Subject: Scissor lift transfer carts for car assembly

We are fitting out assembly lines for one car maker and need a driverless scissor lift transfer cart. It carries a vehicle frame between stations and raises it to working height while fitters stand on the cart. Each line takes fifteen, and three lines a year are planned: 45 carts a year.

Frame and fixture together weigh up to 1,800 kg. Our fixtures bolt to four seats, 1,204 mm apart lengthwise and 950 mm across, each with an M16 screw and a 16 mm dowel 50 mm inboard of it. The seats must come down to 460 mm above the floor or lower, reach at least 1,000 mm, and make the full lift loaded within 20 s. At each end stands one fitter, 150 kg with tools, no higher than 450 mm. From there he must be able to step onto the lowered table, with no lip above 30 mm and no gap over 15 mm. Nobody rides.

The aisles allow 4,000 x 1,600 mm, and the workshop hoist lifts 2,000 kg, so that is the limit for an empty cart. It must travel loaded at 45 m/min, turn on the spot and move sideways into bays. The floor is dry concrete with a guide line, codes, and joints and dips of 5 mm. Contactless 1.5 kW charging plates stand beside the lane, centred 152 mm up. If they fail, the cart must work on for four hours with 20 lifts an hour.

ISO 3691-4 and EN 1570-1 apply. At stations the cart creeps at 0.25 m/s, and may press on a person with no more than 200 N before it stops. Mechanics must be able to work under the raised, loaded table. A dead cart must be lowered and towed away without its own power.

The builder is a steel fabricator with a small machine shop. It will make no press tools or moulds for this run, and it cannot bore a large frame once it is welded.

---

**What has to be lifted, rolled and stopped**

I allow 1,800 kg for the empty cart. Loaded it rolls at 3,600 kg, and with two fitters it stands at 3,900 kg. The lift raises the payload, a table of about 260 kg and half of the arms' 250 kg: 2,185 kg x 9.81 = 21.4 kN.

**Sinking the table between the wheels**

A folded scissor with table and seats stands 385 mm tall here. Set on top of a chassis with 250 mm wheels, it would put the seats above 635 mm, and the limit is 460. So the scissor stands in an open well, 1,400 mm long, on a floor plate whose top is 30 mm up. The drives and equipment lie at both ends under the decks.

The drives set the deck height: wheel, turntable, steering ring and cable drum reach 378 mm, and the deck's top is at 390. The lowered table plate lies at 395.

Two short scissor stages would also reach the height, but they double the arms and add pivots, each with its play. The well is long enough for one stage with 1,310 mm between an arm's end pins.

**Arms that fold past each other**

The arms are S355 plate, 160 x 25 mm. The rollers' axles lie only 44 mm above the well floor, so a straight arm 160 deep would hit it. The arms' ends therefore sweep 112 mm down and up to their pins. From 2 to 40 degrees the fixture seats go from 415 to 1,147 mm.

The scissor is unguarded, so inner and outer arms pass 30 mm apart to leave room for a finger. A collar on each centre boss keeps that distance.

Lowered, the table stands on four M16 rest screws, two on posts and two on the tube between the lower rollers. The cylinders and pivots are then all but free of the payload.

**Pushing hardest at the bottom**

A self-locking screw would hold the load, but someone would have to crank it down on a dead cart. Single-acting cylinders come down by weight through a hand valve, so I choose two of 80 mm bore.

With the scissor shut, the table moves 5.7 times as far as the rods: 5.7 x 21.4 = 122 kN. Over 10,050 mm² that is 12 MPa, and the relief valve opens at 16. The pump's 8 L/min moves the rods at 13 mm/s, so 225 mm of stroke takes 17 s.

Each side passes 61 kN through the centre pin. On a 50 x 25 mm bush that is 49 MPa, too much for comfort in a plain lined bush, so these and the cylinder eyes get fibre-wound ones. The pin, less its cable bore, bends over 17.5 mm: 61,000 x 17.5 / 11,900 = 90 MPa.

With the table up, the rear seats stand 406 mm behind the rollers. Half the payload there gives 3.6 kN m, or 69 MPa in the two table beams alone.

**Moving sideways with a heavy load**

Fixed drive wheels steered by speed difference can turn the cart but not crab. Mecanum wheels can, but all four would need suspension to share the load over joints. I use two steered drive wheels on the centreline and four casters. Each wheel turns 110 degrees either way.

- **Traction.** At 2% rolling resistance the cart needs 710 N. Each wheel gives 143 N m / 0.125 m = 1,140 N, which leaves about 0.4 m/s² to accelerate. The 1.5 kW motors and 37.43:1 gearboxes give this at 50 m/min.
- **Grip.** A 31 N/mm spring pressed by 75 mm acts at 320 mm against the axle's 150: 5.0 kN on the tyre. The wheel follows 8 mm up and down, and keeps just under 4 kN in the dip.
- **Steering.** Scrubbing the tyre takes about 0.7 x 5,000 x 0.025 = 88 N m. A 0.4 kW servo through 196:1 gives 224. A crossed roller ring carries the turntable.
- **Casters.** (38.3 - 10) / 4 = 7.1 kN each on average with the fitters aboard, against a rating of 1,000 kg. Dips in the floor call for stronger ones.

**Touching a person gently**

Each brake holds 8 x 37.43 / 0.125 = 2.4 kN at the floor; both stop the loaded cart at 1.33 m/s². From 0.3 m/s, with 0.1 s of delay, that takes 64 mm, or 98 on one brake. So each bumper slides back 120 mm on two rods, against 37 to 160 N of spring force, and a safety edge on its face trips the stop. From full speed the cart needs about 340 mm, so there the laser scanners must stay active.

**Cut, fold, weld and turn**

At 45 carts a year the frame is laser-cut S355 and folded S235 sheet, with sawn tube. Arms, lugs and bosses are bored loose and welded on mandrels, because the finished frames cannot be bored. The drive bridges, with their milled ring seats, are bolted in and never welded. Pins, axles and rollers are turned 42CrMo4, hardened where they run. Decks are 8 mm aluminium. Small cable combs, drums and bumper caps are printed in PA12.

**Power, and what is bought**

Four hours of travel take about 0.84 kW for traction and 0.2 kW for controls: 4.2 kWh. Eighty full lifts at 14 Wh add 1.1. One 4.8 kWh pack is too small, so there are two 48 V, 100 Ah packs in the front end section.

Motors, gearboxes, wheels, casters, cylinders, power unit, steering rings, drives, scanners and controllers are bought. The 24 V interface board is our own.

**Cables that turn and hoses that rise**

Each drive's four cables pass through the steering hub, round a drum, and back in a rolling loop on a tray that keeps them off the pinion. Power runs in the far box beam and signals mainly in the near one. The pressure hose lies clamped as far as a union between the base hinges. From there a second hose, held under the torque tube, only flexes.

An opening in the table to reach the hoses from above, 254 x 400 mm, would lie under the fitters' feet, where no gap may exceed 15 mm. So the plate is whole, and the hoses are reached from below with the table on its props. They clear it: with the table down, the higher arch is 585 mm of hose between ends that lie 529 apart and up to 132 above the floor. It can rise at most 126 above them, to 267 with its own radius, and the table's lowest parts above it, the cross beams, lie at 307.

**Building it, and getting back in**

Chassis, nose, arm frames and table are welded and painted first. Bumpers follow, then the drives, built on their bridges and lowered in from above. The pinned scissor goes into the well, the table onto it, then power and controls, batteries and decks. A drive comes out the same way, once its deck is off.

For work underneath, a hexagon key in the side wall swings a prop behind each lower roller. By estimate one prop alone can hold the load, with 20.5 kN and some 310 MPa in its 32 mm spindle, against 750 at yield if the 42CrMo4 is quenched and tempered; this is still to be tested.

**Check against the brief**

- Payload 1,800 kg: met by the cylinders, at 12 of 16 MPa, but missed by the casters in a dip. The strength and fatigue of arms, lugs and welds have to be worked out; an overload test follows.
- Fixture seats: met, 1,204 x 950 mm, M16 and 16 mm dowels.
- Seat heights: met, 415 and 1,147 mm. Lift time: met, 17 s.
- Standing height: met, 390 mm. Step across: met, with a 25 mm lip at the seats, gaps of 8 mm at the decks and 12 at the sides, and a table plate without openings.
- Size: met as drawn, 3,534 x 1,416 mm over bumpers, charging pickup and screw heads; that leaves 184 mm of width for edges on the flanks.
- Mass: not yet shown. The estimate is 1,800 of 2,000 kg, to which the stronger casters and flank edges must be added; to be weighed.
- Speed: met, 50 m/min. Turning on the spot and crabbing: met, at up to 0.1 m/s and only in closed bays; the buyer must be asked whether they can be closed.
- Floor: the drives follow 8 mm. Missed by the casters, which are unsprung. If the chassis does not twist enough over a 5 mm dip, two of them carry 12.7 kN each, above their rating. How far it twists is to be tested. With the fitters aboard it is (38.3 - 10) / 2 = 14.2 kN, so they must give way to casters rated 2,000 kg, or 19.6 kN, as the cart's mass is an estimate and the load may lie off centre. Whether their height and swing fit under the shelves has to be checked: there are 200 mm of height, and 149 from the swivel to the side wall, of which the present ones sweep 138.
- Guide line and codes: a camera at each end reads them; to be tried on the buyer's floor.
- Nobody rides: open. Nothing senses a fitter on the decks, so a device that then bars the start must be added.
- Charging height: met, 152 mm. Four hours: met, 5.3 of 9.6 kWh.
- 200 N: spring force met at 160 N; the bar's first knock is to be tested.
- Work under the table: props are provided; their holding load is to be tested.
- Dead cart: lowering met; towing met with the drive wheels straight. A pull knob lowers the table, and a hand battery opens the brakes for towing. Missed with a wheel left crosswise: the guide rod that jacks it up can be reached only when the wheel stands straight. So a 48 V hand battery must be able to feed the steering drives alone and turn the wheels straight; its socket and wiring have to be worked out.
- ISO 3691-4 and EN 1570-1: to be assessed.

Some weak spots stay open. No scanner sees the flanks, so a cart with a wheel more than 18 degrees off straight is held to 0.1 m/s with its sounder on, and may crab or spin only in bays closed to people. A rule alone does not keep people out, so safety edges that trip the stop must run along both flanks and the bumpers' ends; how far they must give has to be worked out, and the cart grows wider. The model does not have these edges, the stronger casters, the hand battery's feed to the steering or the bar to starting yet, and all four hold up its release. The steering has no brake; if a wheel can turn by itself with its servo off, which has to be worked out, it needs one. Full braking needs a friction of about 0.5 at the tyres, and more in a dip, so the scanners' fields must be set by stops measured on the buyer's floor.

design.py (build123d, millimetres) builds the pieces and their assembly, and ends with product, the parts list, where each made piece names the folder of its shop programs. Its other words: bodies: what moves as one, the first standing still; joins: how the copies of a body hold; joints: a tree, each at 0 in the pose drawn; stops: copies that meet at the end of a range; loops: pins that close a linkage; couples: gears, screws, belts and cables; rolls: how it runs on the floor; springs: their two ends; cables: drawn only; order: each copy with the way it comes from, and how far; show: about six seconds of the product at work; along: threaded on before the wire is fixed; carries: the load of its use; yearly: how many are made in a year; spec: the ratings, loads, sizes and flows of such a product; drives: what moves each axis; tools: tool points with their payload. Part 1 of 6:

FILE: design.py
"""Scissor lift transfer cart: a driverless carrier for a car assembly line.

x runs along the cart, whose front is at -x; y runs across it, and the near side is -y.
"""

import math

from build123d import *


# ---------------------------------------------------------------- Body
LENGTH, WIDTH = 3000, 1400
SILL_Z, DECK_Z, DECK_T = 20, 390, 8
CORNER_X, CORNER_Y = 55, 85  # the cut corners
SEAM_X, SEAM_GAP = 1090, 2
WELL_MID, WELL_LENGTH = 100, 1400
RIM, RIM_R, CORNER_R = 52, 12, 8
SKIN, PLATE, HEAVY = 6, 10, 15  # sheet, frame plates and bearing plates
END_X, SIDE_Y, TOP_Z = LENGTH / 2, WIDTH / 2, DECK_Z - DECK_T
INSIDE_X, INSIDE_Y, FLOOR_Z = END_X - SKIN, SIDE_Y - SKIN, SILL_Z + PLATE
WELL_X0, WELL_X1 = WELL_MID - WELL_LENGTH / 2, WELL_MID + WELL_LENGTH / 2
WALL_PATH = [(SIDE_Y, SILL_Z), (SIDE_Y, TOP_Z), (SIDE_Y - RIM, TOP_Z)]
SKIN_PATH = [
    (SEAM_X, -SIDE_Y), (END_X - CORNER_X, -SIDE_Y), (END_X, CORNER_Y - SIDE_Y), (END_X, SIDE_Y - CORNER_Y), (END_X - CORNER_X, SIDE_Y),
    (SEAM_X, SIDE_Y),
]
LIFTING_X, LIFTING_Z, LIFTING_HOLE = 1053, 325, 35
LIFTING_BOSS_L, LIFTING_BOSS_T, LIFTING_BOSS_TOP, LIFTING_M = 90, 25, 350, 24  # takes an M24 swivel eye, to lift or to tow
SKID_X, SKID_Y, SKID_Z, SKID_W = 1183, 560, 36, 50
SKID_SCREWS = [(1225, 672), (1400, 672), (1473, 590)]
BUSH_HOLE, BUSH_BORE, CABLE_HOLE = 32, 27, 20  # cable bushes

# Frame under the decks. "a" is measured outward from the back of a well bulkhead.
BAY_X = {-1: WELL_X0 - PLATE, 1: WELL_X1 + PLATE}
BAY_LENGTH, REAR_SHELF_LENGTH = SEAM_X - PLATE + BAY_X[-1], 560
BEAM_Y, NOSE_X, REAR_FLOOR_X = 280, SEAM_X + PLATE, 1200
BAY_Y = BEAM_Y + PLATE
BEAM_NOTCH, NOSE_NOTCH, NOTCH_Z = (65, 200), (1180, 1245), 334
END_PORT, HIGH_PORT = (1467, 186), (1330, 340)  # x and z of the cable hole in each beam, and of the second one in the rear beams
WELL_PORT = (665, 150)  # y and z of the cable holes in each well bulkhead
PIPE_NOTCH_Z, SWING_NOTCH = 345, 400
WINDOW_Y, WINDOW_Z, WINDOW_W, WINDOW_H = 510, 345, 220, 44
NOSE_BOLTS = [(side * y, z) for side in (-1, 1) for y in (330, 640) for z in (80, 290)]
SHELF_Z, SHELF_NOTCH = 200, (115, 640)
BOX_W, BOX_H, BOX_WALL, BOX_R = 50, 80, 6, 9  # box beams of well and table
BOX_Y = INSIDE_Y - BOX_W / 2
DECK_LUG_W, DECK_LUG_L = 40, 60

# ---------------------------------------------------------------- Decks
DECK_SCREW_Y, GRIP_Y = 330, 340
DECK_SCREW_X = {"nose": (-1472, -1150), "front": (-985, -640), "rear": (840, 1040, 1130, 1472)}
GRIP_X = {"nose": (-1310,), "front": (-840,), "rear": (935, 1303)}
GRIP_L, GRIP_W, GRIP_DEPTH, GRIP_T, GRIP_PITCH = 90, 30, 14, 2.5, 110
GRIP_LIP = 15  # the pocket runs on under the flange

# ---------------------------------------------------------------- Scissor
# In an arm, u runs along it toward its upper end and v across it, from the centre pin.
ARM_ANGLE, LOW_ANGLE, HIGH_ANGLE = 36.5, 2, 40
ARM_W, ARM_T, ARM_END_R, ARM_SWEEP_R = 160, 25, 35, 280
ARM_HEEL_U, ARM_NECK_U, ARM_NECK_R = 450, 505, 150
PIN_U, PIN_V, PIN_D, BUSH_D = 645, 112, 35, 39  # wrapped bush ISO 3547, 35 x 39 x 25
RUN, PRESS, LEAD_IN = 0.04, 0.05, 0.8  # running play (H7/f7), press fit (H7/s6), chamfer
# Lugs, bosses and arms are bored loose and welded on mandrels; a fork's bores leave room for what the welds pull
LUG_BORE = PIN_D + 0.2
# The cylinders' 61 kN a side pass through fibre-wound, self-lubricating bushes: 49 MPa at the centre, 44 in the eyes
CENTRE_D, CENTRE_PLAY, CENTRE_BUSH_D, CENTRE_SEAT, CENTRE_WASHER_D = 50, 0.1, 58, 65, 78
EYE_BUSH_D, EYE_BUSH_L = 41, 40
CENTRE_RECESS, CENTRE_RECESS_H = 32, 3
PULLER_M, PULLER_DEPTH = 10, 20  # draws a centre pin out
HINGE_X, OUTER_Y, ARM_GAP = -548, 590, 5
FRAME_GAP = 30  # the arms pass each other with room for a finger, EN 1570-1
INNER_Y = OUTER_Y - ARM_T - FRAME_GAP
CENTRE_BOSS_D, CENTRE_COLLAR_H, CENTRE_SPIGOT_L = 80, FRAME_GAP - ARM_GAP, 45
CENTRE_BOSS_L, CENTRE_CROSS_Z = CENTRE_SPIGOT_L + CENTRE_COLLAR_H, CENTRE_SPIGOT_L + CENTRE_COLLAR_H / 2
DRIFT_HOLE, ROD_EYE = 22, (183, 37)
BASE_EYE, CYLINDER_Y = (-545, -95), 430
LUG_T, LUG_R, LUG_REACH, EYE_LUG_T = 20, 36, 70, 15
FORK_W = ARM_T + 2 * (ARM_GAP + LUG_T)
BOSS_D, BOSS_H, SPRING_PIN_D, SPRING_PIN_HOLE, PIN_BORE, PIN_BORE_OFFSET = 60, 30, 8, 8.2, 9, 10
WASHER_D, WASHER_PLAY, WASHER_T, WASHER_EDGE = 58, 0.4, 4.6, 0.4  # faced thinner where a frame comes out tight
SPRING_PIN_L, PUNCH_HOLE = 60, 10  # the hinges' spring pins are driven out through the well floor and the table top
BASE_BOSS_Y, TABLE_BOSS_Y = (y - (ARM_T + FORK_W + BOSS_H) / 2 for y in (INNER_Y, OUTER_Y))
PIVOT_PIN_L, CENTRE_PIN_L = FORK_W + BOSS_H, CENTRE_BOSS_L + ARM_GAP + ARM_T
# The cylinders push on two square tubes: the foot tube, and the torque tube, which lies about the centre pins
TUBE, TORQUE_TUBE, TUBE_WALL, TUBE_R, TUBE_FROM_EYE = 100, 120, 10, 20, (92, 17)
TUBE_PORT_Y, TUBE_PORT_D = 440, 12  # the table's cable enters the torque tube here
TIE_D, TIE_WALL, TIE_AT = 60, 5, (530, 45)
ARM_VENTS = [TIE_AT, (-TIE_AT[0], -TIE_AT[1])]  # they vent the ties, and take the mill's clamping screws
ROD_LUG_HOLES = [(-55, -15), (-100, -30)]  # for the mill's clamping screws
FOOT_TUBE_AT = (BASE_EYE[0] - TUBE_FROM_EYE[0], BASE_EYE[1] + TUBE_FROM_EYE[1])
INNER_SPAN, OUTER_SPAN, VENT = 2 * (INNER_Y - ARM_T), 2 * (OUTER_Y - ARM_T), 6
AXLE_SEAT = 25  # reamed in the welded frame
INNER_ARM_BORES = [((-PIN_U, -PIN_V), BUSH_D), ((0, 0), CENTRE_SEAT), ((PIN_U, PIN_V), AXLE_SEAT)]
OUTER_ARM_BORES = [((PIN_U, PIN_V), BUSH_D), ((0, 0), CENTRE_BUSH_D), ((-PIN_U, -PIN_V), AXLE_SEAT)]
ROLLER_D, ROLLER_W, COLLAR_D, COLLAR_H, COLLAR_R = 68, 30, 50, 6, 0.6
CLIP_GROOVE_D, CLIP_GROOVE_W = 33, 1.6  # DIN 471, 35
CLIP_Z = COLLAR_H + ROLLER_W + WASHER_T + 0.4
AXLE_END = CLIP_Z + 5
ROLLER_OUT = COLLAR_H + 0.2 + ROLLER_W / 2
TRACK_T, TRACK_W, TRACK_L, TRACK_X, LIMIT_H = 10, 34, 516, 512, 60  # an arm's foot passes 5 from the track and 6 above the floor, clear of the weld
KEEPER_L, KEEPER_W, KEEPER_T, KEEPER_EDGE, KEEPER_NOTCH = 490, 92, 8, 23, (-187, 48, 55)
KEEPER_SCREWS, SWITCH_HOLES = (-190, -80, 80, 190), [(-215, 47), (215, 47)]
# Each service prop is swung over into its track by a hexagon key in the side wall
PROP_X, PROP_Z, PROP_HOLE, PROP_HEAD_D, PROP_KEY, PROP_KEY_DEPTH = 535, 138, 40, 35, 10, 12
PROP_Y, PROP_W, PROP_REACH, PROP_SWING, PROP_PIN_D = 597, 40, 175, 204, 6
# One prop alone holds the table with its rated load: 20.5 kN, which bend its spindle with 310 MPa
PROP_BLOCK_L, PROP_BLOCK_H, PROP_BLOCK_T, PROP_BLOCK_ROOM = 70, 55, 45, 7
PROP_BLOCK_Y, PROP_BLOCK_FOOT = INSIDE_Y - PROP_BLOCK_T, FLOOR_Z + BOX_H - PROP_Z
SPINDLE_D, SPINDLE_NECK, SPINDLE_PLAY, SPINDLE_L, PROP_HEAD_H = 32, 25, 0.2, SIDE_Y - PROP_Y, 5.5
PROP_SLEEVE_D, PROP_SLEEVE_WALL, PROP_SLEEVE_L = 35, 1, PROP_BLOCK_Y - PROP_Y - HEAVY - 1
BORE_D, BARREL_D, ROD_D, EYE_R, EYE_W = 80, 95, 40, 35, 44
BARREL_FROM, BARREL_TO, BORE_FROM, PISTON_L, PORT_AT, PORT_W = 42, 348, 52, 30, (75, 66), 30
RESERVE = 5  # the stroke that is left when the table stands on its rests
PIN_RISE = TRACK_T + ROLLER_D / 2
LOW_PIN_Z = FLOOR_Z + PIN_RISE


def turned(point, angle):
    """A point of the plane, turned about the origin."""
    c, s = math.cos(math.radians(angle)), math.sin(math.radians(angle))
    return point[0] * c - point[1] * s, point[0] * s + point[1] * c


def eye_to_eye(angle):
    """A cylinder's length with the arms at that angle."""
    rod, base = turned(ROD_EYE, angle), turned(BASE_EYE, angle)
    return math.hypot(rod[0] + base[0], rod[1] - base[1])


HALF_SPAN, HALF_RISE = turned((PIN_U, PIN_V), ARM_ANGLE)
CENTRE_X, CENTRE_Z = HINGE_X + HALF_SPAN, LOW_PIN_Z + HALF_RISE
ROLLER_X, HIGH_PIN_Z = CENTRE_X + HALF_SPAN, CENTRE_Z + HALF_RISE
SHUT, DRAWN, OPEN = (eye_to_eye(angle) for angle in (LOW_ANGLE, ARM_ANGLE, HIGH_ANGLE))

# ---------------------------------------------------------------- Table
TABLE_L, TABLE_W, SKIRT, TABLE_T, TABLE_R = 1384, 1272, 200, 8, 10
TABLE_UNDER = HIGH_PIN_Z + PIN_RISE
TABLE_Z = TABLE_UNDER + TABLE_T
TABLE_PATH = [(TABLE_W / 2, -SKIRT), (TABLE_W / 2, 0), (-TABLE_W / 2, 0), (-TABLE_W / 2, -SKIRT)]
HINGE_HOLE = 37
PAD_L, PAD_W, PAD_T, PAD_X, PAD_Y, PAD_SCREWS = 170, 230, 20, 602, 475, [(x, y) for x in (-60, 60) for y in (-95, 95)]
TOOLING_M, DOWEL_D, DOWEL_AT = 16, 16, (0, 50)  # tooling face: M16 and a 16 H7 dowel hole
TABLE_BEAM_Y, CROSS_BEAM_X = 436, (-240, 270)
TABLE_BEAM_ENDS = [WELL_MID + end * (TABLE_L / 2 - SKIN) for end in (-1, 1)]
CROSS_BEAM_ENDS = [end * (TABLE_BEAM_Y - BOX_W / 2) for end in (-1, 1)]
EDGE_SCREW_X, EDGE_SCREW_Z = (-525, 0, 525), -188
# Trip edges lie under all four skirts and the corners, flush with their outer faces. They give 12, and the table sinks 7 after one is touched.
TRIP_NOSE, TRIP_T, TRIP_H, SIDE_TRIP_L = 24, 10, 2 * (SKIRT + EDGE_SCREW_Z), 1340
END_TRIP_L = TABLE_W - 2 * (TABLE_T + TRIP_T + 1)
# Lowered, the table stands on four screws: at the front on posts, at the rear on the foot tube between its rollers
REST_Y, REST_INSET, REST_LEG, REST_LEG_L, REST_POST, REST_POST_H = 300, 30, (45, 30), 162, 40, 128
REST_M, REST_SCREW_L, REST_HEAD, REST_CROWN, REST_TAP = 16, 90, 12, 100, 50
REST_X = {end: WELL_MID + end * (TABLE_L / 2 - SKIN - REST_INSET) for end in (-1, 1)}
LOW_SPAN, LOW_RISE = turned((PIN_U, PIN_V), LOW_ANGLE)
TUBE_BACK, TUBE_UP = turned((FOOT_TUBE_AT[0], FOOT_TUBE_AT[1] + TUBE / 2), LOW_ANGLE)
REST_Z = {
    -1: FLOOR_Z + REST_POST_H,
    1: LOW_PIN_Z + LOW_RISE + TUBE_UP - (REST_X[1] - HINGE_X - LOW_SPAN + TUBE_BACK) * math.tan(math.radians(LOW_ANGLE)) + 0.1,
}

# ---------------------------------------------------------------- Bumpers, corners and side
BAR_X, BAR_Z, BAR_W, BAR_H, BAR_WALL, BAR_R = 1705, 40, 100, 45, 4, 6
CAP_T, CAP_DEPTH, CAP_SCREW_Y = 6, 95, (620, 665)
BAR_L, EDGE_T, EDGE_H, EDGE_CABLE_Y, EDGE_CABLE_HOLE = WIDTH - 2 * CAP_T, 12, 65, 80, 10
# Each bar slides back 120 on two sprung rods, against 37 to 160 N, while the brakes that its edge has tripped stop the cart.
# With 0.1 s and 1.33 m/s2 that takes 64 from 0.3 m/s, and 98 on one brake; at any higher speed the scanner's field is not muted
STRUT_Y, STRUT_D, STRUT_L, STRUT_HOLE, STROKE = 235, 25, 530, 27, 120
BEARING_D, BEARING_L, BEARING_FLANGE, BEARING_BOLTS, STRUT_COLLAR_W = 40, 58, 8, (-28, 28), 16
BUFFER_T, COLLAR_PIN_D = 10, 6  # a bar that springs back with 12 J presses each buffer in by 2.5, with 5 kN
STRUT_COLLAR_X = INSIDE_X - BEARING_L - BUFFER_T - STRUT_COLLAR_W
STRUT_PIN_HOLES = [(BAR_W / 2, SPRING_PIN_D), (BAR_X + BAR_W / 2 - STRUT_COLLAR_X - STRUT_COLLAR_W / 2, COLLAR_PIN_D)]
BUMPER_PLATE_X, BUMPER_PLATE_Y, BUMPER_PLATE_TOP, BUMPER_PLATE_CUT = STRUT_COLLAR_X - STROKE - BEARING_L - PLATE, 195, 90, 28
BUMPER_BOLTS = [(STRUT_Y + y, BAR_Z) for y in BEARING_BOLTS]
RETURN_OD, RETURN_WIRE, RETURN_COILS, RETURN_FREE, RETURN_L = 34, 2, 9.5, 190, BAR_X - BAR_W / 2 - END_X
MOUNT_W, MOUNT_H, MOUNT_T, MOUNT_Z, MOUNT_SCREW_Z = 80, 198, 6, 280, (195, 368)
LAMP_Z, STOP_Z, PANEL_HOLE = 280, 335, 22.5  # 22 mm panel devices for walls of 1 to 6, IEC 60947-5-1
NUT_HOLE = 34  # their nuts pass the skin, so that a mount comes off with both
END_DEVICE_Y, END_DEVICE_Z = 150, 320
PICKUP_X, PICKUP_Z, PICKUP_L, PICKUP_H, PICKUP_T = 139, 152, 298, 252, 12
PICKUP_SCREWS, PICKUP_SPOT, PICKUP_LENS = [(x, z) for x in (-135, 135) for z in (-112, 112)], 1, (-32, -86)
SADDLE_X, SADDLE_Z, SADDLE_PITCH = 1190, 186, 32
SADDLE_OUT = 22
BLOCK_X, BLOCK_Z, BLOCK_L, BLOCK_W, BLOCK_H, BLOCK_PITCH = 1360, 255, 170, 60, 22, 156  # between the beams, under an end deck
BLOCK_SOCKETS = [(30 * k, y) for y in (-15, 15) for k in range(-2, 3)]  # from 0; only 6 and 7 carry the bus
CLIP_X, ELBOW_X, ELBOW_Z, ELBOW_PITCH, ELBOW_OUT = (345, 785), 645, 298, 56, 24
HOSE_D, HOSE_SAG = 18, [(ELBOW_X, 212), (480, 182), (324, 190), (130, 170)]  # x and z along the far wall
HOSE_R, HOSE_X, HOSE_Y, UNION_Z, TEE_PITCH = 90, -130, 130, 90, 36  # the least radius of a DN10 hose EN 857 2SC, and its way over the floor
CLAMP_L, CLAMP_W, CLAMP_H, CLAMP_RISE, CLAMP_PITCH = 30, 42, 36, 16.5, 26  # DIN 3015-1, group 2
FLOOR_CLAMPS = [((HOSE_X, 400), 90), ((-300, HOSE_Y), 0)]  # place and heading
HOSE_CLIP_AT = tuple((a + b) / 2 for a, b in zip(*HOSE_SAG[-2:]))
SCANNER_Z, SCANNER_SCREWS = 140, [(y, z) for y in (-38, 38) for z in (-25, 25)]
CAMERA_X, CAMERA_Z, CAMERA_W, CAMERA_PITCH, LIGHT_T = 1405, 215, 60, 36, 3
CAMERA_PATH, CAMERA_SCREW_Z = [(CAMERA_X - CAMERA_W / 2, CAMERA_Z), (INSIDE_X, CAMERA_Z), (INSIDE_X, CAMERA_Z + 50)], CAMERA_Z + 34
WIRE_BOX_Y, JUNCTION_Y, SENSOR_Z, SENSOR_PITCH = 234, 400, 110, 80
WIRE_OUT, JUNCTION_OUT, JUNCTION_SOCKETS, END_SWITCH_H = 38, 22, (-20, 0, 20), 26
WIRE_CLAMP_H, SWITCH_SUNK = 20, KEEPER_T - 0.5
SWEEPER_L, SWEEPER_T, SWEEPER_Z, SWEEPER_SCREWS = 380, 10, 27, (-125, 125)
NECK_L, DEVICE_L, ISOLATOR_L, ISOLATOR_POLES = 26, 34, 60, (-22, 22)  # of the M22 panel devices

# ---------------------------------------------------------------- Running gear
DRIVE_A, WHEEL_D, WHEEL_W, RIM_D = 270, 250, 100, 205
AXLE_Z, TURNTABLE_Z, HUB_FLANGE_T, HUB_SPOT = WHEEL_D / 2, 285, 7, 1
RING_ID, RING_SPLIT, RING_OD, RING_H, RING_SUNK = 115, 178, 240, 28, 8.5  # crossed roller ring 115 x 240 x 28
RING_Z = TURNTABLE_Z + HEAVY - HUB_SPOT + HUB_FLANGE_T
RING_TOP, BRIDGE_T, BRIDGE_HOLE, BRIDGE_REGISTER = RING_Z + RING_H, 20, 190, 5
REGISTER_D, PILOT_PLAY = RING_OD + 0.2, 0.1  # the ring and the hub slide into milled bores
BRIDGE_Z = RING_TOP - BRIDGE_REGISTER
BRIDGE_TOP, BRIDGE_X, BRIDGE_Y, JACK_NOTCH = BRIDGE_Z + BRIDGE_T, (-255, 195), 275, (148, 70)
LEDGE_L, LEDGE_W = 60, 50
BRIDGE_BOLTS = [(x, side * (BEAM_Y - LEDGE_W / 2)) for x in (LEDGE_L / 2 - DRIVE_A, BAY_LENGTH - LEDGE_L / 2 - DRIVE_A) for side in (-1, 1)]
HUB_D, HUB_BORE, HUB_PILOT, HUB_PILOT_H, HUB_SPIGOT_H = 158, 84, 96, 8, 27
HUB_TOP = HUB_FLANGE_T + HUB_SPIGOT_H
MODULE, RING_TEETH, PINION_TEETH, BACKLASH = 3, 98, 20, 0.15
GEAR_W, PINION_W, PINION_HUB_D, PINION_HUB_H, PINION_Z = 20, 19, 40, 16, 292
PINION_Y = -MODULE * (RING_TEETH + PINION_TEETH) / 2
SHAFT_D, KEY_W, KEY_TOP, SET_SCREW_Z = 20, 6, 12.8, 12  # key DIN 6885, 6 x 6
GEARBOX_PILOT, GEARBOX_PILOT_H, PINION_HOLE = 60, 3, 46
TURNTABLE_OUTLINE = [(-185, -100), (-45, -240), (45, -240), (212, -40), (212, 40), (90, 116), (-185, 116)]
PIVOT_X, PIVOT_Z, PIVOT_D, PIVOT_BUSH_D, PIVOT_TUBE_D = -150, 60, 22, 25, 40
SWING_Y, SWING_T, SWING_R, SWING_BORE = 63, 20, 98, 130
HANGER_Y, HANGER_TOP, HANGER_R = (-65, 93), (-178, -75), 28  # inner faces; ends of the top edge
# Shims lie on both faces of each hanger. Each pack is picked from 0 to 6, so the hangers may stand 6 closer or wider than drawn
SHIM_D, SHIM_T, SWING_WASHER_D, SWING_WASHER_T, SWING_PLAY = 32, 3, 38, 1.5, 0.4
PIVOT_TUBE_L = HANGER_Y[1] - HANGER_Y[0] - 2 * (SHIM_T + SWING_WASHER_T) - SWING_PLAY
SWING_PIN_GRIP, SWING_GROOVE_D, SWING_GROOVE_W = HANGER_Y[1] - HANGER_Y[0] + 2 * (HEAVY + SHIM_T) + SWING_PLAY, 21, 1.3  # DIN 471, 22
SWING_PIN_L = SWING_PIN_GRIP + 10
SWING_GROOVES = [(SWING_PIN_L - SWING_PIN_GRIP) / 2 - SWING_GROOVE_W, (SWING_PIN_L + SWING_PIN_GRIP) / 2]
SPRING_X, SPRING_PLATE_Z, SPRING_OD, SPRING_WIRE, SPRING_COILS, SPRING_FREE = 170, 85, 70, 9.5, 12, 250
SEAT_T, SEAT_H, SEAT_PILOT, SEAT_D, SEAT_BORE, ROD_HOLE = 5, 149.2, 49, 38, 25, 26
LOWER_SEAT_H, LOWER_SEAT_D, LOWER_SEAT_BORE = 18, 44, 32
SPRING_L, SWING_ANGLE = TURNTABLE_Z - SPRING_PLATE_Z - HEAVY - 2 * SEAT_T, 3
GUIDE_ROD_L, DROP = 260, 17.5
# The draw sleeve runs 97 down the guide rod. After 60 the arm hangs 13.4 degrees open and the spring is slack
DRAW_D, DRAW_L, DRAW_FLATS, DRAW_HEAD, DRAW_BORE, DRAW_THREAD = 18, 70, 32, 8, 13, 24
TRACTION_RATIO, STEER_RANGE = 37.43, 110
# Past the controller's range, one of two posts on the turntable meets the post under the bridge
STEER_STOP, POST_R, POST_D, POST_H, POST_BORE, POST_SUNK = 115, 172, 30, 20, 18, 11
POST_ANGLE = STEER_STOP + 2 * math.degrees(math.asin(POST_D / 2 / POST_R))
BRIDGE_POST, TURNTABLE_POSTS = (0, POST_R), [turned((0, POST_R), hand * POST_ANGLE) for hand in (-1, 1)]
# A switch in the bridge sees the turntable's lobe while the wheel stands within 18 degrees of straight
STEER_SWITCH, STEER_SWITCH_SUNK, STEER_SWITCH_H = (0, -224), BRIDGE_TOP - TURNTABLE_Z - HEAVY - 2, 12
MOTOR_SOCKETS = {"power": (150, 62), "brake": (222, 57), "encoder": (248, 37)}  # along the axle, and above it
STEER_SOCKET = (38, -205)
CASTER_A, CASTER_Y, CASTER_D, CASTER_W, CASTER_TRAIL, CASTER_PLATE_T = 240, 545, 150, 60, 60, 12
CASTER_BOLTS = [(x, y) for x in (-40, 40) for y in (-52.5, 52.5)]  # ISO 22883 plate, 140 x 110


def ring(diameter, count, start=0):
    """Points on a bolt circle."""
    return [turned((diameter / 2, 0), start + 360 * k / count) for k in range(count)]


INNER_BOLTS, OUTER_BOLTS, GEAR_BOLTS = ring(139, 12), ring(217, 12, 15), ring(264, 6)
GEARBOX_BOLTS, FLANGE_BOLTS, WHEEL_BOLTS = ring(70, 4, 45), ring(165, 6, 30), ring(150, 6)

# ---------------------------------------------------------------- Power and controls
BATTERY_X, BATTERY_Y, BATTERY_L, BATTERY_W, BATTERY_H = 1310, 450, 270, 300, 320
BATTERY_STEP, BATTERY_FEET = (70, 240), [(x, y) for x in (-148, 148) for y in (-80, 80)]
# A pack's sockets: plus and minus, CAN out and in, minus and plus again for the next pack, and the two-pole charging port
BATTERY_SOCKETS, BATTERY_EYES = (-100, -60, -20, 20, 60, 100, 135), [(10, -110), (10, 110)]
PANEL_T, PANEL_EDGE, PANEL_Y, PANEL_W, PANEL_INSET = 8, 15, 500, 280, 13
PANEL_Z = SHELF_Z + HEAVY
EAR, EAR_T, SOCKET_H = 12, 4, 8
# Length, width, height and the sockets on top
UNITS = {
    "fuse": (100, 40, 45, [(35, 0), (-35, 0), (0, 0)]),
    "contactor": (70, 55, 60, [(22, 0), (-22, 0), (0, 18)]),
    "bus": (175, 50, 45, [(25 * k, 0) for k in range(-3, 4)]),  # plus, minus, plus, two-pole ways of 63, 63 and 20 A, minus
    "converter": (130, 90, 38, [(x, 0) for x in (-45, 0, 45)]),
    "charger": (240, 110, 70, [(x, 0) for x in (-100, -60, 20, 70, 100)]),
    "traction": (150, 100, 55, [*((x, 0) for x in (-55, 18, 54, -15, 36)), (7, 25)]),
    "steering": (110, 80, 40, [(x, 0) for x in (-36, -12, 12, 36)]),
    "pump": (120, 60, 55, [(x, 0) for x in (-30, 10, 45)]),
    "plc": (130, 100, 75, [(x, y) for y in (25, -25) for x in (-48, 0, 48)]),
    "safety": (110, 100, 75, [(-40, -25), (-20, -25), (0, -25), (20, 25), (40, 25), (-40, 0), (-40, 25), (40, -25), (20, -25), (0, 0)]),
}
# Which unit stands where: a and y
POWER_UNITS = [("fuse", 380, 410), ("contactor", 85, 405), ("contactor", 85, 505), ("converter", 365, 500), ("bus", 262, 600)]
SERVO_UNITS = [("traction", 135, -430), ("steering", 320, -430)]
CHARGER_UNIT, PUMP_UNITS = ("charger", 230, -570), [("bus", 228, 605), ("pump", 420, 608)]
RAIL_A, RAIL_Y, RAIL_L, RAIL_H, RAIL_PITCH, PLC_A, SAFETY_A = 280, -570, 320, 7.5, 296, 220, 340  # 35 mm rail, IEC 60715
RAIL_STOP = (9, 45, 35)
BOARD_A, BOARD_Y, BOARD_L, BOARD_W, BOARD_T, BOARD_POST, PLUG_H = 465, -440, 110, 90, 1.6, 8, 10
BOARD_HOLES = [(x, y) for x in (-50, 50) for y in (-40, 40)]
BOARD_PLUGS = {
    "supply": (-42, 20), "recovery": (-42, 0), "plc": (-42, -20), "control": (-12, -36), "outputs": (42, 26), "coil 1": (42, 0), "coil 2": (42, -26),
}
PUMP_A, PUMP_Y, PUMP_PAD_H, PUMP_FEET = 380, 470, 12, [(x, y) for x in (-180, -20) for y in (-80, 80)]
PUMP_PORTS = {"pressure": (20, 73, 120), "motor": (-110, 73, 110), "valve 1": (20, -110, 110), "valve 2": (20, -110, 65), "release": (20, -73, 25)}

# ---------------------------------------------------------------- What holds the cables
LANE_Z, LOW_LANE_Z, UNDER_TURNTABLE_Z = 367, 354, 268
# Each way through a comb: its place and its cable's diameter
HUB_WAYS = {"power": (0, 13), "steering": (15, 9), "brake": (26, 5), "encoder": (36, 6)}
BRIDGE_WAYS = {
    "feed": (80, 15), "steering feed": (97, 8), **{name: (a, d) for (name, (_, d)), a in zip(HUB_WAYS.items(), (153, 168, 179, 189))},
}
FEED_D = BRIDGE_WAYS["feed"][1]
COMB_T, COMB_FOOT, COMB_EAR, COMB_SLEEVE_D, COMB_SLEEVE_L = 12, 6, 8, 8.5, 7.5
BRIDGE_COMB_Y, BRIDGE_COMB_SCREWS, COMB_TUNNELS = 264, (52, 205), [(66, 122), (137, 147)]
HUB_COMB_Y, HUB_COMB_SCREWS = 85, (-19, 52)
# A hub's cables lie in a tray on the bridge: along its guide, back in a loop, and round a drum on the hub. As the wheel steers,
# the loop rolls up to 42 degrees each way. Angles count from the outward direction toward the far side.
TRAY_T, TRAY_Y, TRAY_FENCE, TRAY_HOLE, SOCKET_HOLE = 1.5, 211, 25, 160, 30
TRAY_PATH, TRAY_TOP = [(BRIDGE_X[0], TRAY_FENCE), (BRIDGE_X[0], 0), (BRIDGE_X[1], 0)], BRIDGE_TOP + TRAY_T
TRAY_SCREWS = [(x, side * 195) for x in (-235, 175) for side in (-1, 1)]
GUIDE_R, GUIDE_H, GUIDE_FROM, GUIDE_TO, ENTRY_ANGLE, LOOP_ANGLE = 205, 28, 45, 205, 225, 120
DRUM_R, DRUM_WALL, DRUM_H, DRUM_STEP, DRUM_TAP, DRUM_SCREWS = 78, 4, 45, 3, 12, [(0, -50), (0, 50)]
DRUM_Z, HORN_R, HORN_ANGLE, CHANNEL_W = RING_Z - HUB_FLANGE_T + HUB_TOP, 35.5, 205, 36
HORN_AT = turned((DRUM_R - HORN_R, 0), HORN_ANGLE)
TIE_RISE, INNER_TIES_U, OUTER_TIES_U, FLOOR_LANE = 5, (-350, -150), (170, 390), (WELL_X0 + 7, -636)
FLOOR_TIES_Y, FLOOR_TIES_X = (200, -250), (-250, 100)

CLEARANCE = {3: 3.4, 4: 4.5, 5: 5.5, 6: 6.6, 8: 9, 10: 11, 12: 13.5}
PITCH = {3: 0.5, 4: 0.7, 5: 0.8, 6: 1, 8: 1.25, 10: 1.5, 12: 1.75, 16: 2, 24: 3}
KEY_SIZE = {3: 2.5, 4: 3, 5: 4, 6: 5, 8: 6, 10: 8, 12: 10}
CAP_HEAD = {3: 5.5, 4: 7, 5: 8.5, 6: 10, 8: 13, 10: 16, 12: 18}
SUNK_HEAD = 2.24  # ISO 10642: times the thread

X, Y, Z = Vector(1, 0, 0), Vector(0, 1, 0), Vector(0, 0, 1)
SIDES = ENDS = (-1, 1)  # near and far; front and rear
ON_BASE = (Align.CENTER, Align.CENTER, Align.MIN)
UNDER_TOP = (Align.CENTER, Align.CENTER, Align.MAX)


def at(origin, x=X, z=Z):
    """The place with that origin and those axes."""
    return Location(Plane(Vector(origin), x_dir=x, z_dir=z))


def axial(origin, z):
    """The place of a round piece whose axis points along z."""
    return at(origin, Y if abs(Vector(z).normalized().X) > 0.99 else X if abs(Vector(z).X) < 0.01 else Z, z)


def moved(points, x, y):
    return [(x + u, y + v) for u, v in points]


def facet(side):
    """The middle of a cut corner of the rear end: x level, y up, z outward."""
    return at((END_X - CORNER_X / 2, side * (SIDE_Y - CORNER_Y / 2), 0), (-side * CORNER_X, CORNER_Y, 0), (CORNER_Y, side * CORNER_X, 0))


def ear_holes(units):
    """Where the screws of those units stand: a and y."""
    return [(a + end * (UNITS[kind][0] + EAR) / 2, y) for kind, a, y in units for end in ENDS]


def panel_screws(bay_length, side=1):
    return [
        (a, side * PANEL_Y + y * (PANEL_W / 2 - PANEL_INSET))
        for a in (PANEL_EDGE + PANEL_INSET, bay_length - PANEL_EDGE - PANEL_INSET) for y in SIDES
    ]


# Tapped holes: thread and places, in each piece's own plane
SHELF_TAPS = [(12, moved(CASTER_BOLTS, CASTER_A, CASTER_Y))]
FRONT_SHELF_TAPS = [*SHELF_TAPS, (6, panel_screws(BAY_LENGTH))]
REAR_SHELF_TAPS = [*SHELF_TAPS, (6, panel_screws(REAR_SHELF_LENGTH)), (8, moved(PUMP_FEET, PUMP_A, PUMP_Y)), (5, ear_holes(PUMP_UNITS))]
BULKHEAD_TAPS = [
    (5, [(y + e * SENSOR_PITCH / 2, SENSOR_Z) for y in (WIRE_BOX_Y, JUNCTION_Y) for e in ENDS]), (6, [(0, UNION_Z + e * TEE_PITCH / 2) for e in ENDS]),
]
CLAMP_SCREWS = [(0, side * CLAMP_PITCH / 2) for side in SIDES]
FLOOR_TAPS = [(6, [hole for (x, y), heading in FLOOR_CLAMPS for hole in moved([turned(p, heading) for p in CLAMP_SCREWS], x - WELL_MID, y)])]
REAR_FLOOR_TAPS = [(8, SKID_SCREWS)]
BATTERY_TAPS = [*REAR_FLOOR_TAPS, (8, moved(BATTERY_FEET, BATTERY_X, BATTERY_Y))]
BRIDGE_TAPS = [
    (6, [(a - DRIVE_A, side * BRIDGE_COMB_Y) for side in SIDES for a in BRIDGE_COMB_SCREWS] + TRAY_SCREWS), (8, OUTER_BOLTS), (10, [BRIDGE_POST]),
]
BLOCK_SCREWS = [(BLOCK_X + end * BLOCK_PITCH / 2, BLOCK_Z) for end in ENDS]
NOSE_BEAM_TAPS, REAR_BEAM_TAPS = ([(5, moved(BLOCK_SCREWS, -x, 0))] for x in (0, BAY_X[1]))
TURNTABLE_TAPS = [
    (8, INNER_BOLTS), (12, [(SPRING_X, 0)]), (10, TURNTABLE_POSTS), (6, [(x, side * HUB_COMB_Y) for side in SIDES for x in HUB_COMB_SCREWS]),
]
POWER_PANEL_TAPS = [(5, [(a, -y) for a, y in ear_holes(POWER_UNITS)])]
DRIVE_PANEL_TAPS = [(5, [(a, -y) for a, y in ear_holes([*SERVO_UNITS, CHARGER_UNIT])])]
RAIL_SCREWS = [(RAIL_A + end * RAIL_PITCH / 2, RAIL_Y) for end in ENDS]
CONTROL_PANEL_TAPS = [(5, ear_holes(SERVO_UNITS) + RAIL_SCREWS), (3, moved(BOARD_HOLES, BOARD_A, BOARD_Y))]
TABLE_TAPS = [(end * PAD_X + x, side * PAD_Y + y) for end in ENDS for side in SIDES for x, y in PAD_SCREWS]
BUMPER_SCREWS = [(side * y, z) for side in SIDES for y, z in BUMPER_BOLTS]
FLOOR_PUNCH_HOLES, TABLE_PUNCH_HOLES = ([(HINGE_X - WELL_MID, side * y) for side in SIDES] for y in (BASE_BOSS_Y, TABLE_BOSS_Y))
END_SKIRT_HOLES = [(y, EDGE_SCREW_Z) for y in EDGE_SCREW_X]
BAR_CAP_Y = [side * y for side in SIDES for y in CAP_SCREW_Y]
KEEPER_TAPS = [TRACK_X + x for x in KEEPER_SCREWS]
TEE_SCREWS = [(TUBE / 2, end * TEE_PITCH / 2, 0) for end in ENDS]
TUBE_TAPS = [axial((0, -TORQUE_TUBE / 2, z), -Y) for _, z in CLAMP_SCREWS]
TUBE_PORT = axial((-TORQUE_TUBE / 2, 0, -TUBE_PORT_Y), -X)


# ================================================================ Features that several pieces share
def holes(points, diameter):
    """Through holes along z."""
    with Locations(*points):
        Hole(diameter / 2)


def tapped(taps):
    for thread, points in taps:
        holes(points, thread)


def drilled(places, diameter, depth):
    """Holes that go into the piece against each place's z."""
    with Locations(*places):
        Cylinder(diameter / 2, depth, align=UNDER_TOP, mode=Mode.SUBTRACT)


def blind_tapped(places, thread, depth):
    drilled(places, thread, depth)
    drilled(places, round(thread - PITCH[thread], 1), depth + 2 * PITCH[thread])


def countersunk(points, thread, top):
    with Locations(*[(x, y, top) for x, y in points]):
        CounterSinkHole(CLEARANCE[thread] / 2, SUNK_HEAD * thread / 2 + 0.04, counter_sink_angle=90)


def bored(point, diameter, thickness):
    """A fitting bore through a plate, with a lead-in at each mouth."""
    r = diameter / 2
    with Locations(point):
        Hole(r)
        Cone(r + LEAD_IN, r, LEAD_IN, align=ON_BASE, mode=Mode.SUBTRACT)
        with Locations((0, 0, thickness)):
            Cone(r, r + LEAD_IN, LEAD_IN, align=UNDER_TOP, mode=Mode.SUBTRACT)


def between(x0, x1, y0, y1, radius=0, mode=Mode.ADD):
    """A rectangle of the open sketch, by its sides."""
    with Locations(((x0 + x1) / 2, (y0 + y1) / 2)):
        if radius:
            RectangleRounded(abs(x1 - x0), abs(y1 - y0), radius, mode=mode)
        else:
            Rectangle(abs(x1 - x0), abs(y1 - y0), mode=mode)


def barrel(diameter, z0, z1, mode=Mode.ADD):
    """A cylinder about z, by its ends."""
    with Locations((0, 0, min(z0, z1))):
        Cylinder(diameter / 2, abs(z1 - z0), align=ON_BASE, mode=mode)


def folded(path, thickness, radius, plane=Plane.XY):
    """The section of a folded sheet: path is one face, and the metal lies to its left."""
    points = [Vector(p) for p in path]
    lefts = [Z.cross(b - a).normalized() for a, b in zip(points, points[1:])]
    back = [p + (m + n) * (thickness / (1 + m.dot(n))) for p, m, n in zip(points, [lefts[0], *lefts], [*lefts, lefts[-1]])]
    with BuildSketch(plane) as section:
        Polygon(*points, *back[::-1], align=None)
        for k, (m, n) in enumerate(zip(lefts, lefts[1:]), 1):
            outer, inner = (points[k], back[k]) if m.cross(n).Z > 0 else (back[k], points[k])
            fillet(section.vertices().sort_by_distance(outer)[0], radius + thickness)
            fillet(section.vertices().sort_by_distance(inner)[0], radius)
    return section.sketch


def lathe(profile):
    """The half section of a round piece, from points of diameter and z."""
    with BuildSketch(Plane.XZ) as section:
        Polygon(*[(d / 2, z) for d, z in profile], align=None)
    return section.sketch


def sleeve(outside, bore, z0, z1, edge=LEAD_IN):
    """The profile of a ring with all four edges chamfered."""
    c = 2 * edge
    return [
        (bore + c, z0), (outside - c, z0), (outside, z0 + edge), (outside, z1 - edge), (outside - c, z1), (bore + c, z1), (bore, z1 - edge),
        (bore, z0 + edge),
    ]


def groove(diameter, z, width):
    """A circlip's groove."""
    revolve(lathe([(diameter, z), (diameter + 6, z), (diameter + 6, z + width), (diameter, z + width)]), Axis.Z, mode=Mode.SUBTRACT)


def box_section(width, height, wall, radius, plane=Plane.XY):
    with BuildSketch(plane) as section:
        RectangleRounded(width, height, radius)
        RectangleRounded(width - 2 * wall, height - 2 * wall, radius - wall, mode=Mode.SUBTRACT)
    return section.sketch


def wrapped(circles):
    """The outline of a band laid round circles (x, y, radius) that are listed anticlockwise."""
    normals = []
    for (x0, y0, r0), (x1, y1, r1) in zip(circles, circles[1:] + circles[:1]):
        normals.append(math.degrees(math.atan2(y1 - y0, x1 - x0) - math.acos((r0 - r1) / math.hypot(x1 - x0, y1 - y0))))
    with BuildSketch() as outline:
        with BuildLine():
            for k, (x, y, r) in enumerate(circles):
                arc = CenterArc((x, y), r, normals[k - 1], (normals[k] - normals[k - 1]) % 360)
                x1, y1, r1 = circles[(k + 1) % len(circles)]
                Line(arc @ 1, Vector(x1, y1) + Vector(turned((r1, 0), normals[k])))
        make_face()
    return outline.sketch


def curved_wall(centre, radius, thickness, start, end):
    """The plan of a wall outside that radius, anticlockwise between two angles."""
    with BuildSketch() as plan:
        with BuildLine():
            inside, outside = (CenterArc(centre, r, start, end - start) for r in (radius, radius + thickness))
            Line(inside @ 0, outside @ 0)
            Line(inside @ 1, outside @ 1)
        make_face()
    return plan.sketch


def gear_outline(teeth):
    """Involute teeth of 20 degrees, the first on +x."""
    pitch = MODULE * teeth / 2
    base, tip, root = pitch * math.cos(math.radians(20)), pitch + MODULE, pitch - 1.25 * MODULE
    start = max(base, root)

    def involute(r):
        return math.tan(math.acos(base / r)) - math.acos(base / r)

    def flank(r, hand, turn=0):
        half = (math.pi * MODULE / 2 - BACKLASH) / (2 * pitch) + involute(pitch) - involute(max(r, base))
        return turned((r, 0), turn + hand * math.degrees(half))

    with BuildLine() as tooth:
        for hand in SIDES:
            Spline(*[flank(start + (tip - start) * f, hand) for f in (0, 0.15, 0.4, 0.7, 1)])
            if start > root:
                Line(flank(root, hand), flank(start, hand))
        RadiusArc(flank(tip, -1), flank(tip, 1), -tip)
        RadiusArc(flank(root, 1), flank(root, -1, 360 / teeth), -root)
    return Face(Wire([edge.rotate(Axis.Z, 360 * k / teeth) for k in range(teeth) for edge in tooth.edges()]))


# ================================================================ Chassis
def wall_holes(side):
    both = [(LIFTING_HOLE, [(end * LIFTING_X, LIFTING_Z) for end in ENDS]), (PROP_HOLE, [(PROP_X, PROP_Z)])]
    if side > 0:
        return [*both, (6, [(ELBOW_X + end * ELBOW_PITCH / 2, ELBOW_Z) for end in ENDS]), (CLEARANCE[5], [HOSE_CLIP_AT])]
    return [
        *both, (5, moved(PICKUP_SCREWS, PICKUP_X, PICKUP_Z)), (CABLE_HOLE, [(PICKUP_X, WELL_PORT[1])]),
        (CLEARANCE[5], [(x, WELL_PORT[1]) for x in CLIP_X]),
    ]


def wall_path(side):
    return WALL_PATH if side > 0 else [(-y, z) for y, z in reversed(WALL_PATH)]


def side_wall(side):
    """A side wall with its rim folded inward, drawn where it stands."""
    with BuildPart() as wall:
        extrude(folded(wall_path(side), SKIN, RIM_R, Plane.YZ.offset(SEAM_GAP - SEAM_X)), 2 * SEAM_X - SEAM_GAP, dir=X)
        for diameter, points in wall_holes(side):
            drilled([axial((x, side * SIDE_Y, z), side * Y) for x, z in points], diameter, SKIN)
    return wall.part


def make_near_wall():
    return side_wall(-1)


def make_far_wall():
    return side_wall(1)


def skin_taps():
    """For the lamp mounts, the camera bracket and the bumper's bearings."""
    return [
        (5, [facet(side) * Pos(0, z) for side in SIDES for z in MOUNT_SCREW_Z]),
        (5, [axial((END_X, side * CAMERA_PITCH / 2, CAMERA_SCREW_Z), X) for side in SIDES]),
        (6, [axial((END_X, y, z), X) for y, z in BUMPER_SCREWS]),
    ]


def skin_holes():
    """In the end face, for the bumper, the panel devices and the cables"""
    return [
        (STRUT_HOLE, [axial((END_X, side * STRUT_Y, BAR_Z), X) for side in SIDES]),
        (PANEL_HOLE, [axial((END_X, k * END_DEVICE_Y, END_DEVICE_Z), X) for k in (-1, 0, 1)]),
        (EDGE_CABLE_HOLE, [axial((END_X, side * EDGE_CABLE_Y, BAR_Z), X) for side in SIDES]),
        (CABLE_HOLE, [axial((END_X, 0, SCANNER_Z), X)]),
    ]


def skin_drillings():
    """For the lamps and stop buttons, and for the screws of the cable saddles, the scanner and the sweeper."""
    return [
        (NUT_HOLE, [facet(side) * Pos(0, z) for side in SIDES for z in (LAMP_Z, STOP_Z)]),
        (CLEARANCE[5], [axial((SADDLE_X + end * SADDLE_PITCH / 2, side * SIDE_Y, SADDLE_Z), side * Y) for side in SIDES for end in ENDS]),
        (CLEARANCE[5], [axial((END_X, y, SCANNER_Z + z), X) for y, z in SCANNER_SCREWS]),
        (CLEARANCE[5], [axial((END_X, y, SWEEPER_Z), X) for y in SWEEPER_SCREWS]),
    ]


def make_end_skin():
    """Folded round an end, with cut corners; drawn at the rear."""
    with BuildPart() as skin:
        extrude(folded(SKIN_PATH, SKIN, CORNER_R, Plane.XY.offset(SILL_Z)), TOP_Z - SILL_Z, dir=Z)
        with BuildSketch():
            for side in SIDES:
                between(SKID_X, END_X, side * SKID_Y, side * SIDE_Y)
        extrude(amount=SKID_Z, mode=Mode.SUBTRACT)
        for diameter, places in skin_taps() + skin_holes() + skin_drillings():
            drilled(places, diameter, SKIN)
    return skin.part


def make_well_floor():
    with BuildPart() as floor:
        with BuildSketch():
            Rectangle(WELL_LENGTH + 2 * PLATE, 2 * INSIDE_Y)
        extrude(amount=PLATE)
        holes(FLOOR_PUNCH_HOLES, PUNCH_HOLE)
        tapped(FLOOR_TAPS)
    return floor.part


def make_well_bulkhead():
    """Drawn in y and z. Its corners are open for the box beams' cables and for the oil pipe."""
    with BuildPart() as bulkhead:
        with BuildSketch():
            between(-INSIDE_Y, INSIDE_Y, FLOOR_Z, TOP_Z)
            for side in SIDES:
                between(side * (SIDE_Y - RIM - 2), side * SIDE_Y, PIPE_NOTCH_Z, DECK_Z, mode=Mode.SUBTRACT)
                between(side * (INSIDE_Y - BOX_W + BOX_WALL), side * SIDE_Y, 0, FLOOR_Z + BOX_H - BOX_WALL, mode=Mode.SUBTRACT)
        extrude(amount=PLATE)
        holes([(side * WELL_PORT[0], WELL_PORT[1]) for side in SIDES], BUSH_HOLE)
        tapped(BULKHEAD_TAPS)
    return bulkhead.part

def seam_plate(hole):
    """A plate at the seam, drawn in y and z. The front drive swings through its arch"""
    with BuildPart() as plate:
        with BuildSketch():
            between(-INSIDE_Y, INSIDE_Y, SILL_Z, TOP_Z)
            between(-SWING_NOTCH / 2, SWING_NOTCH / 2, -RING_TOP, RING_TOP, 30, Mode.SUBTRACT)
            for side in SIDES:
                between(side * (SIDE_Y - RIM - 2), side * SIDE_Y, TOP_Z - SKIN - RIM_R - 2, DECK_Z, mode=Mode.SUBTRACT)
                with Locations((side * WINDOW_Y, WINDOW_Z)):
                    RectangleRounded(WINDOW_W, WINDOW_H, 10, mode=Mode.SUBTRACT)
        extrude(amount=PLATE)
        holes(NOSE_BOLTS, hole)
    return plate.part


def make_end_bulkhead():
    return seam_plate(10)


def make_back_wall():
    return seam_plate(CLEARANCE[10])


def beam(x0, x1, notch, ports=(), taps=()):
    """A lengthwise web beside a drive, with a notch for the cables that cross"""
    with BuildPart() as web:
        with BuildSketch():
            between(x0, x1, SILL_Z, TOP_Z)
            between(*notch, NOTCH_Z, DECK_Z + 20, 10, Mode.SUBTRACT)
        extrude(amount=PLATE)
        if ports:
            holes(ports, BUSH_HOLE)
        tapped(taps)
    return web.part


def make_front_beam():
    return beam(0, BAY_LENGTH, BEAM_NOTCH)


def make_rear_beam():
    return beam(0, INSIDE_X - BAY_X[1], BEAM_NOTCH, moved([END_PORT, HIGH_PORT], -BAY_X[1], 0), REAR_BEAM_TAPS)


def make_nose_beam():
    return beam(NOSE_X, INSIDE_X, NOSE_NOTCH, [END_PORT], NOSE_BEAM_TAPS)


def make_drive_bridge():
    """Bolted in, so that a drive lifts out with it. The steering ring sits in its machined register"""
    r = REGISTER_D / 2
    with BuildPart() as bridge:
        with BuildSketch() as outline:
            between(*BRIDGE_X, -BRIDGE_Y, BRIDGE_Y)
            between(JACK_NOTCH[0], BRIDGE_X[1], -JACK_NOTCH[1], JACK_NOTCH[1], mode=Mode.SUBTRACT)  # a socket reaches the guide rod here
            fillet(outline.vertices(), 10)
        extrude(amount=BRIDGE_T)
        holes([(0, 0)], BRIDGE_HOLE)
        barrel(REGISTER_D, 0, BRIDGE_REGISTER, Mode.SUBTRACT)
        Cone(r + LEAD_IN, r, LEAD_IN, align=ON_BASE, mode=Mode.SUBTRACT)
        countersunk(GEAR_BOLTS, 8, BRIDGE_T)
        holes(BRIDGE_BOLTS, CLEARANCE[12])
        holes([STEER_SWITCH], 12)
        tapped(BRIDGE_TAPS)
    return bridge.part


def make_bridge_ledge():
    """About its screw. The four of a bay are welded from below while they are bolted to a flat setting plate"""
    with BuildPart() as ledge:
        with BuildSketch():
            Rectangle(LEDGE_L, LEDGE_W)
        extrude(amount=BRIDGE_T)
        holes([(0, 0)], 12)
    return ledge.part


def shelf(length, taps):
    """A caster below, equipment above"""
    with BuildPart() as plate:
        with BuildSketch():
            between(0, length, BAY_Y, INSIDE_Y)
            between(-20, SHELF_NOTCH[0], SHELF_NOTCH[1], SIDE_Y + 20, 10, Mode.SUBTRACT)
        extrude(amount=HEAVY)
        tapped(taps)
    return plate.part


def make_front_shelf():
    return shelf(BAY_LENGTH, FRONT_SHELF_TAPS)


def make_rear_shelf():
    return shelf(REAR_SHELF_LENGTH, REAR_SHELF_TAPS)


def corner_points(inset):
    """The two ends of a cut corner, that far inside the body's outline."""
    slant = math.atan2(CORNER_Y, CORNER_X)
    return [
        (END_X - inset, SIDE_Y - CORNER_Y - inset * math.tan(math.pi / 4 - slant / 2)),
        (END_X - CORNER_X - inset * math.tan(slant / 2), SIDE_Y - inset),
    ]


def corner_floor(x0, taps):
    """Fills a corner of an end, above the skid"""
    with BuildPart() as floor:
        with BuildSketch() as outline:
            Polygon((x0, BAY_Y), (INSIDE_X, BAY_Y), *corner_points(SKIN), (x0, INSIDE_Y), align=None)
            fillet([v for v in outline.vertices() if v.X > x0 + 1 and v.Y > BAY_Y + 1], CORNER_R + 2)
        extrude(amount=PLATE)
        tapped(taps)
    return floor.part


def make_battery_floor():
    return corner_floor(NOSE_X, BATTERY_TAPS)


def make_rear_floor():
    return corner_floor(REAR_FLOOR_X, REAR_FLOOR_TAPS)


def corner_skid(hand):
    """Drawn upside down, so that its countersinks face the floor."""
    x0, y0 = SKID_X + 2, SKID_Y + 2
    with BuildPart() as skid:
        with BuildSketch() as outline:
            Polygon(
                (END_X, y0), *corner_points(0), (x0, SIDE_Y), (x0, SIDE_Y - SKID_W), *corner_points(SKID_W)[::-1], (END_X - SKID_W, y0), align=None,
            )
            fillet([v for v in outline.vertices() if v.X > x0 + 1 and v.Y > y0 + 1], CORNER_R + SKIN)
        extrude(amount=HEAVY)
        countersunk(SKID_SCREWS, 8, HEAVY)
        if hand < 0:
            mirror(about=Plane.XZ, mode=Mode.REPLACE)
    return skid.part


def make_left_skid():
    return corner_skid(-1)


def make_right_skid():
    return corner_skid(1)


def box_beam(x0, x1, taps):
    """Along x, with M6 holes in its top, which also vent it."""
    with BuildPart() as tube:
        extrude(box_section(BOX_W, BOX_H, BOX_WALL, BOX_R, Plane.YZ.offset(x0)), x1 - x0)
        drilled([(x, 0, BOX_H / 2) for x in taps], 6, BOX_WALL)
    return tube.part


def make_box_beam():
    """Stiffens the well and is its cable duct."""
    return box_beam(WELL_X0, WELL_X1, KEEPER_TAPS)


def make_deck_lug():
    """About its screw"""
    with BuildPart() as lug:
        with BuildSketch() as outline:
            between(-DECK_LUG_W / 2, DECK_LUG_W / 2, BAY_Y - DECK_SCREW_Y, BAY_Y - DECK_SCREW_Y + DECK_LUG_L)
            fillet(outline.vertices().group_by(Axis.Y)[-1], 10)
        extrude(amount=PLATE)
        holes([(0, 0)], 8)
    return lug.part


def make_lifting_boss():
    """Drawn in x and z. It stands on a shelf, which takes the eye's moment off the wall"""
    with BuildPart() as boss:
        with BuildSketch() as outline:
            between(SEAM_X - PLATE - LIFTING_BOSS_L, SEAM_X - PLATE, PANEL_Z, LIFTING_BOSS_TOP)
            fillet(outline.vertices().group_by(Axis.Y)[-1], 10)
        extrude(amount=LIFTING_BOSS_T)
        holes([(LIFTING_X, LIFTING_Z)], LIFTING_M)
    return boss.part


def make_track():
    with BuildPart() as track:
        with BuildSketch():
            Rectangle(TRACK_L, TRACK_W)
        extrude(amount=TRACK_T)
    return track.part


def make_limit_block():
    with BuildPart() as block:
        with BuildSketch() as outline:
            between(-TRACK_W / 2, TRACK_W / 2, 0, LIMIT_H)
            fillet(outline.vertices().group_by(Axis.Y)[-1], 8)
        extrude(amount=HEAVY)
    return block.part
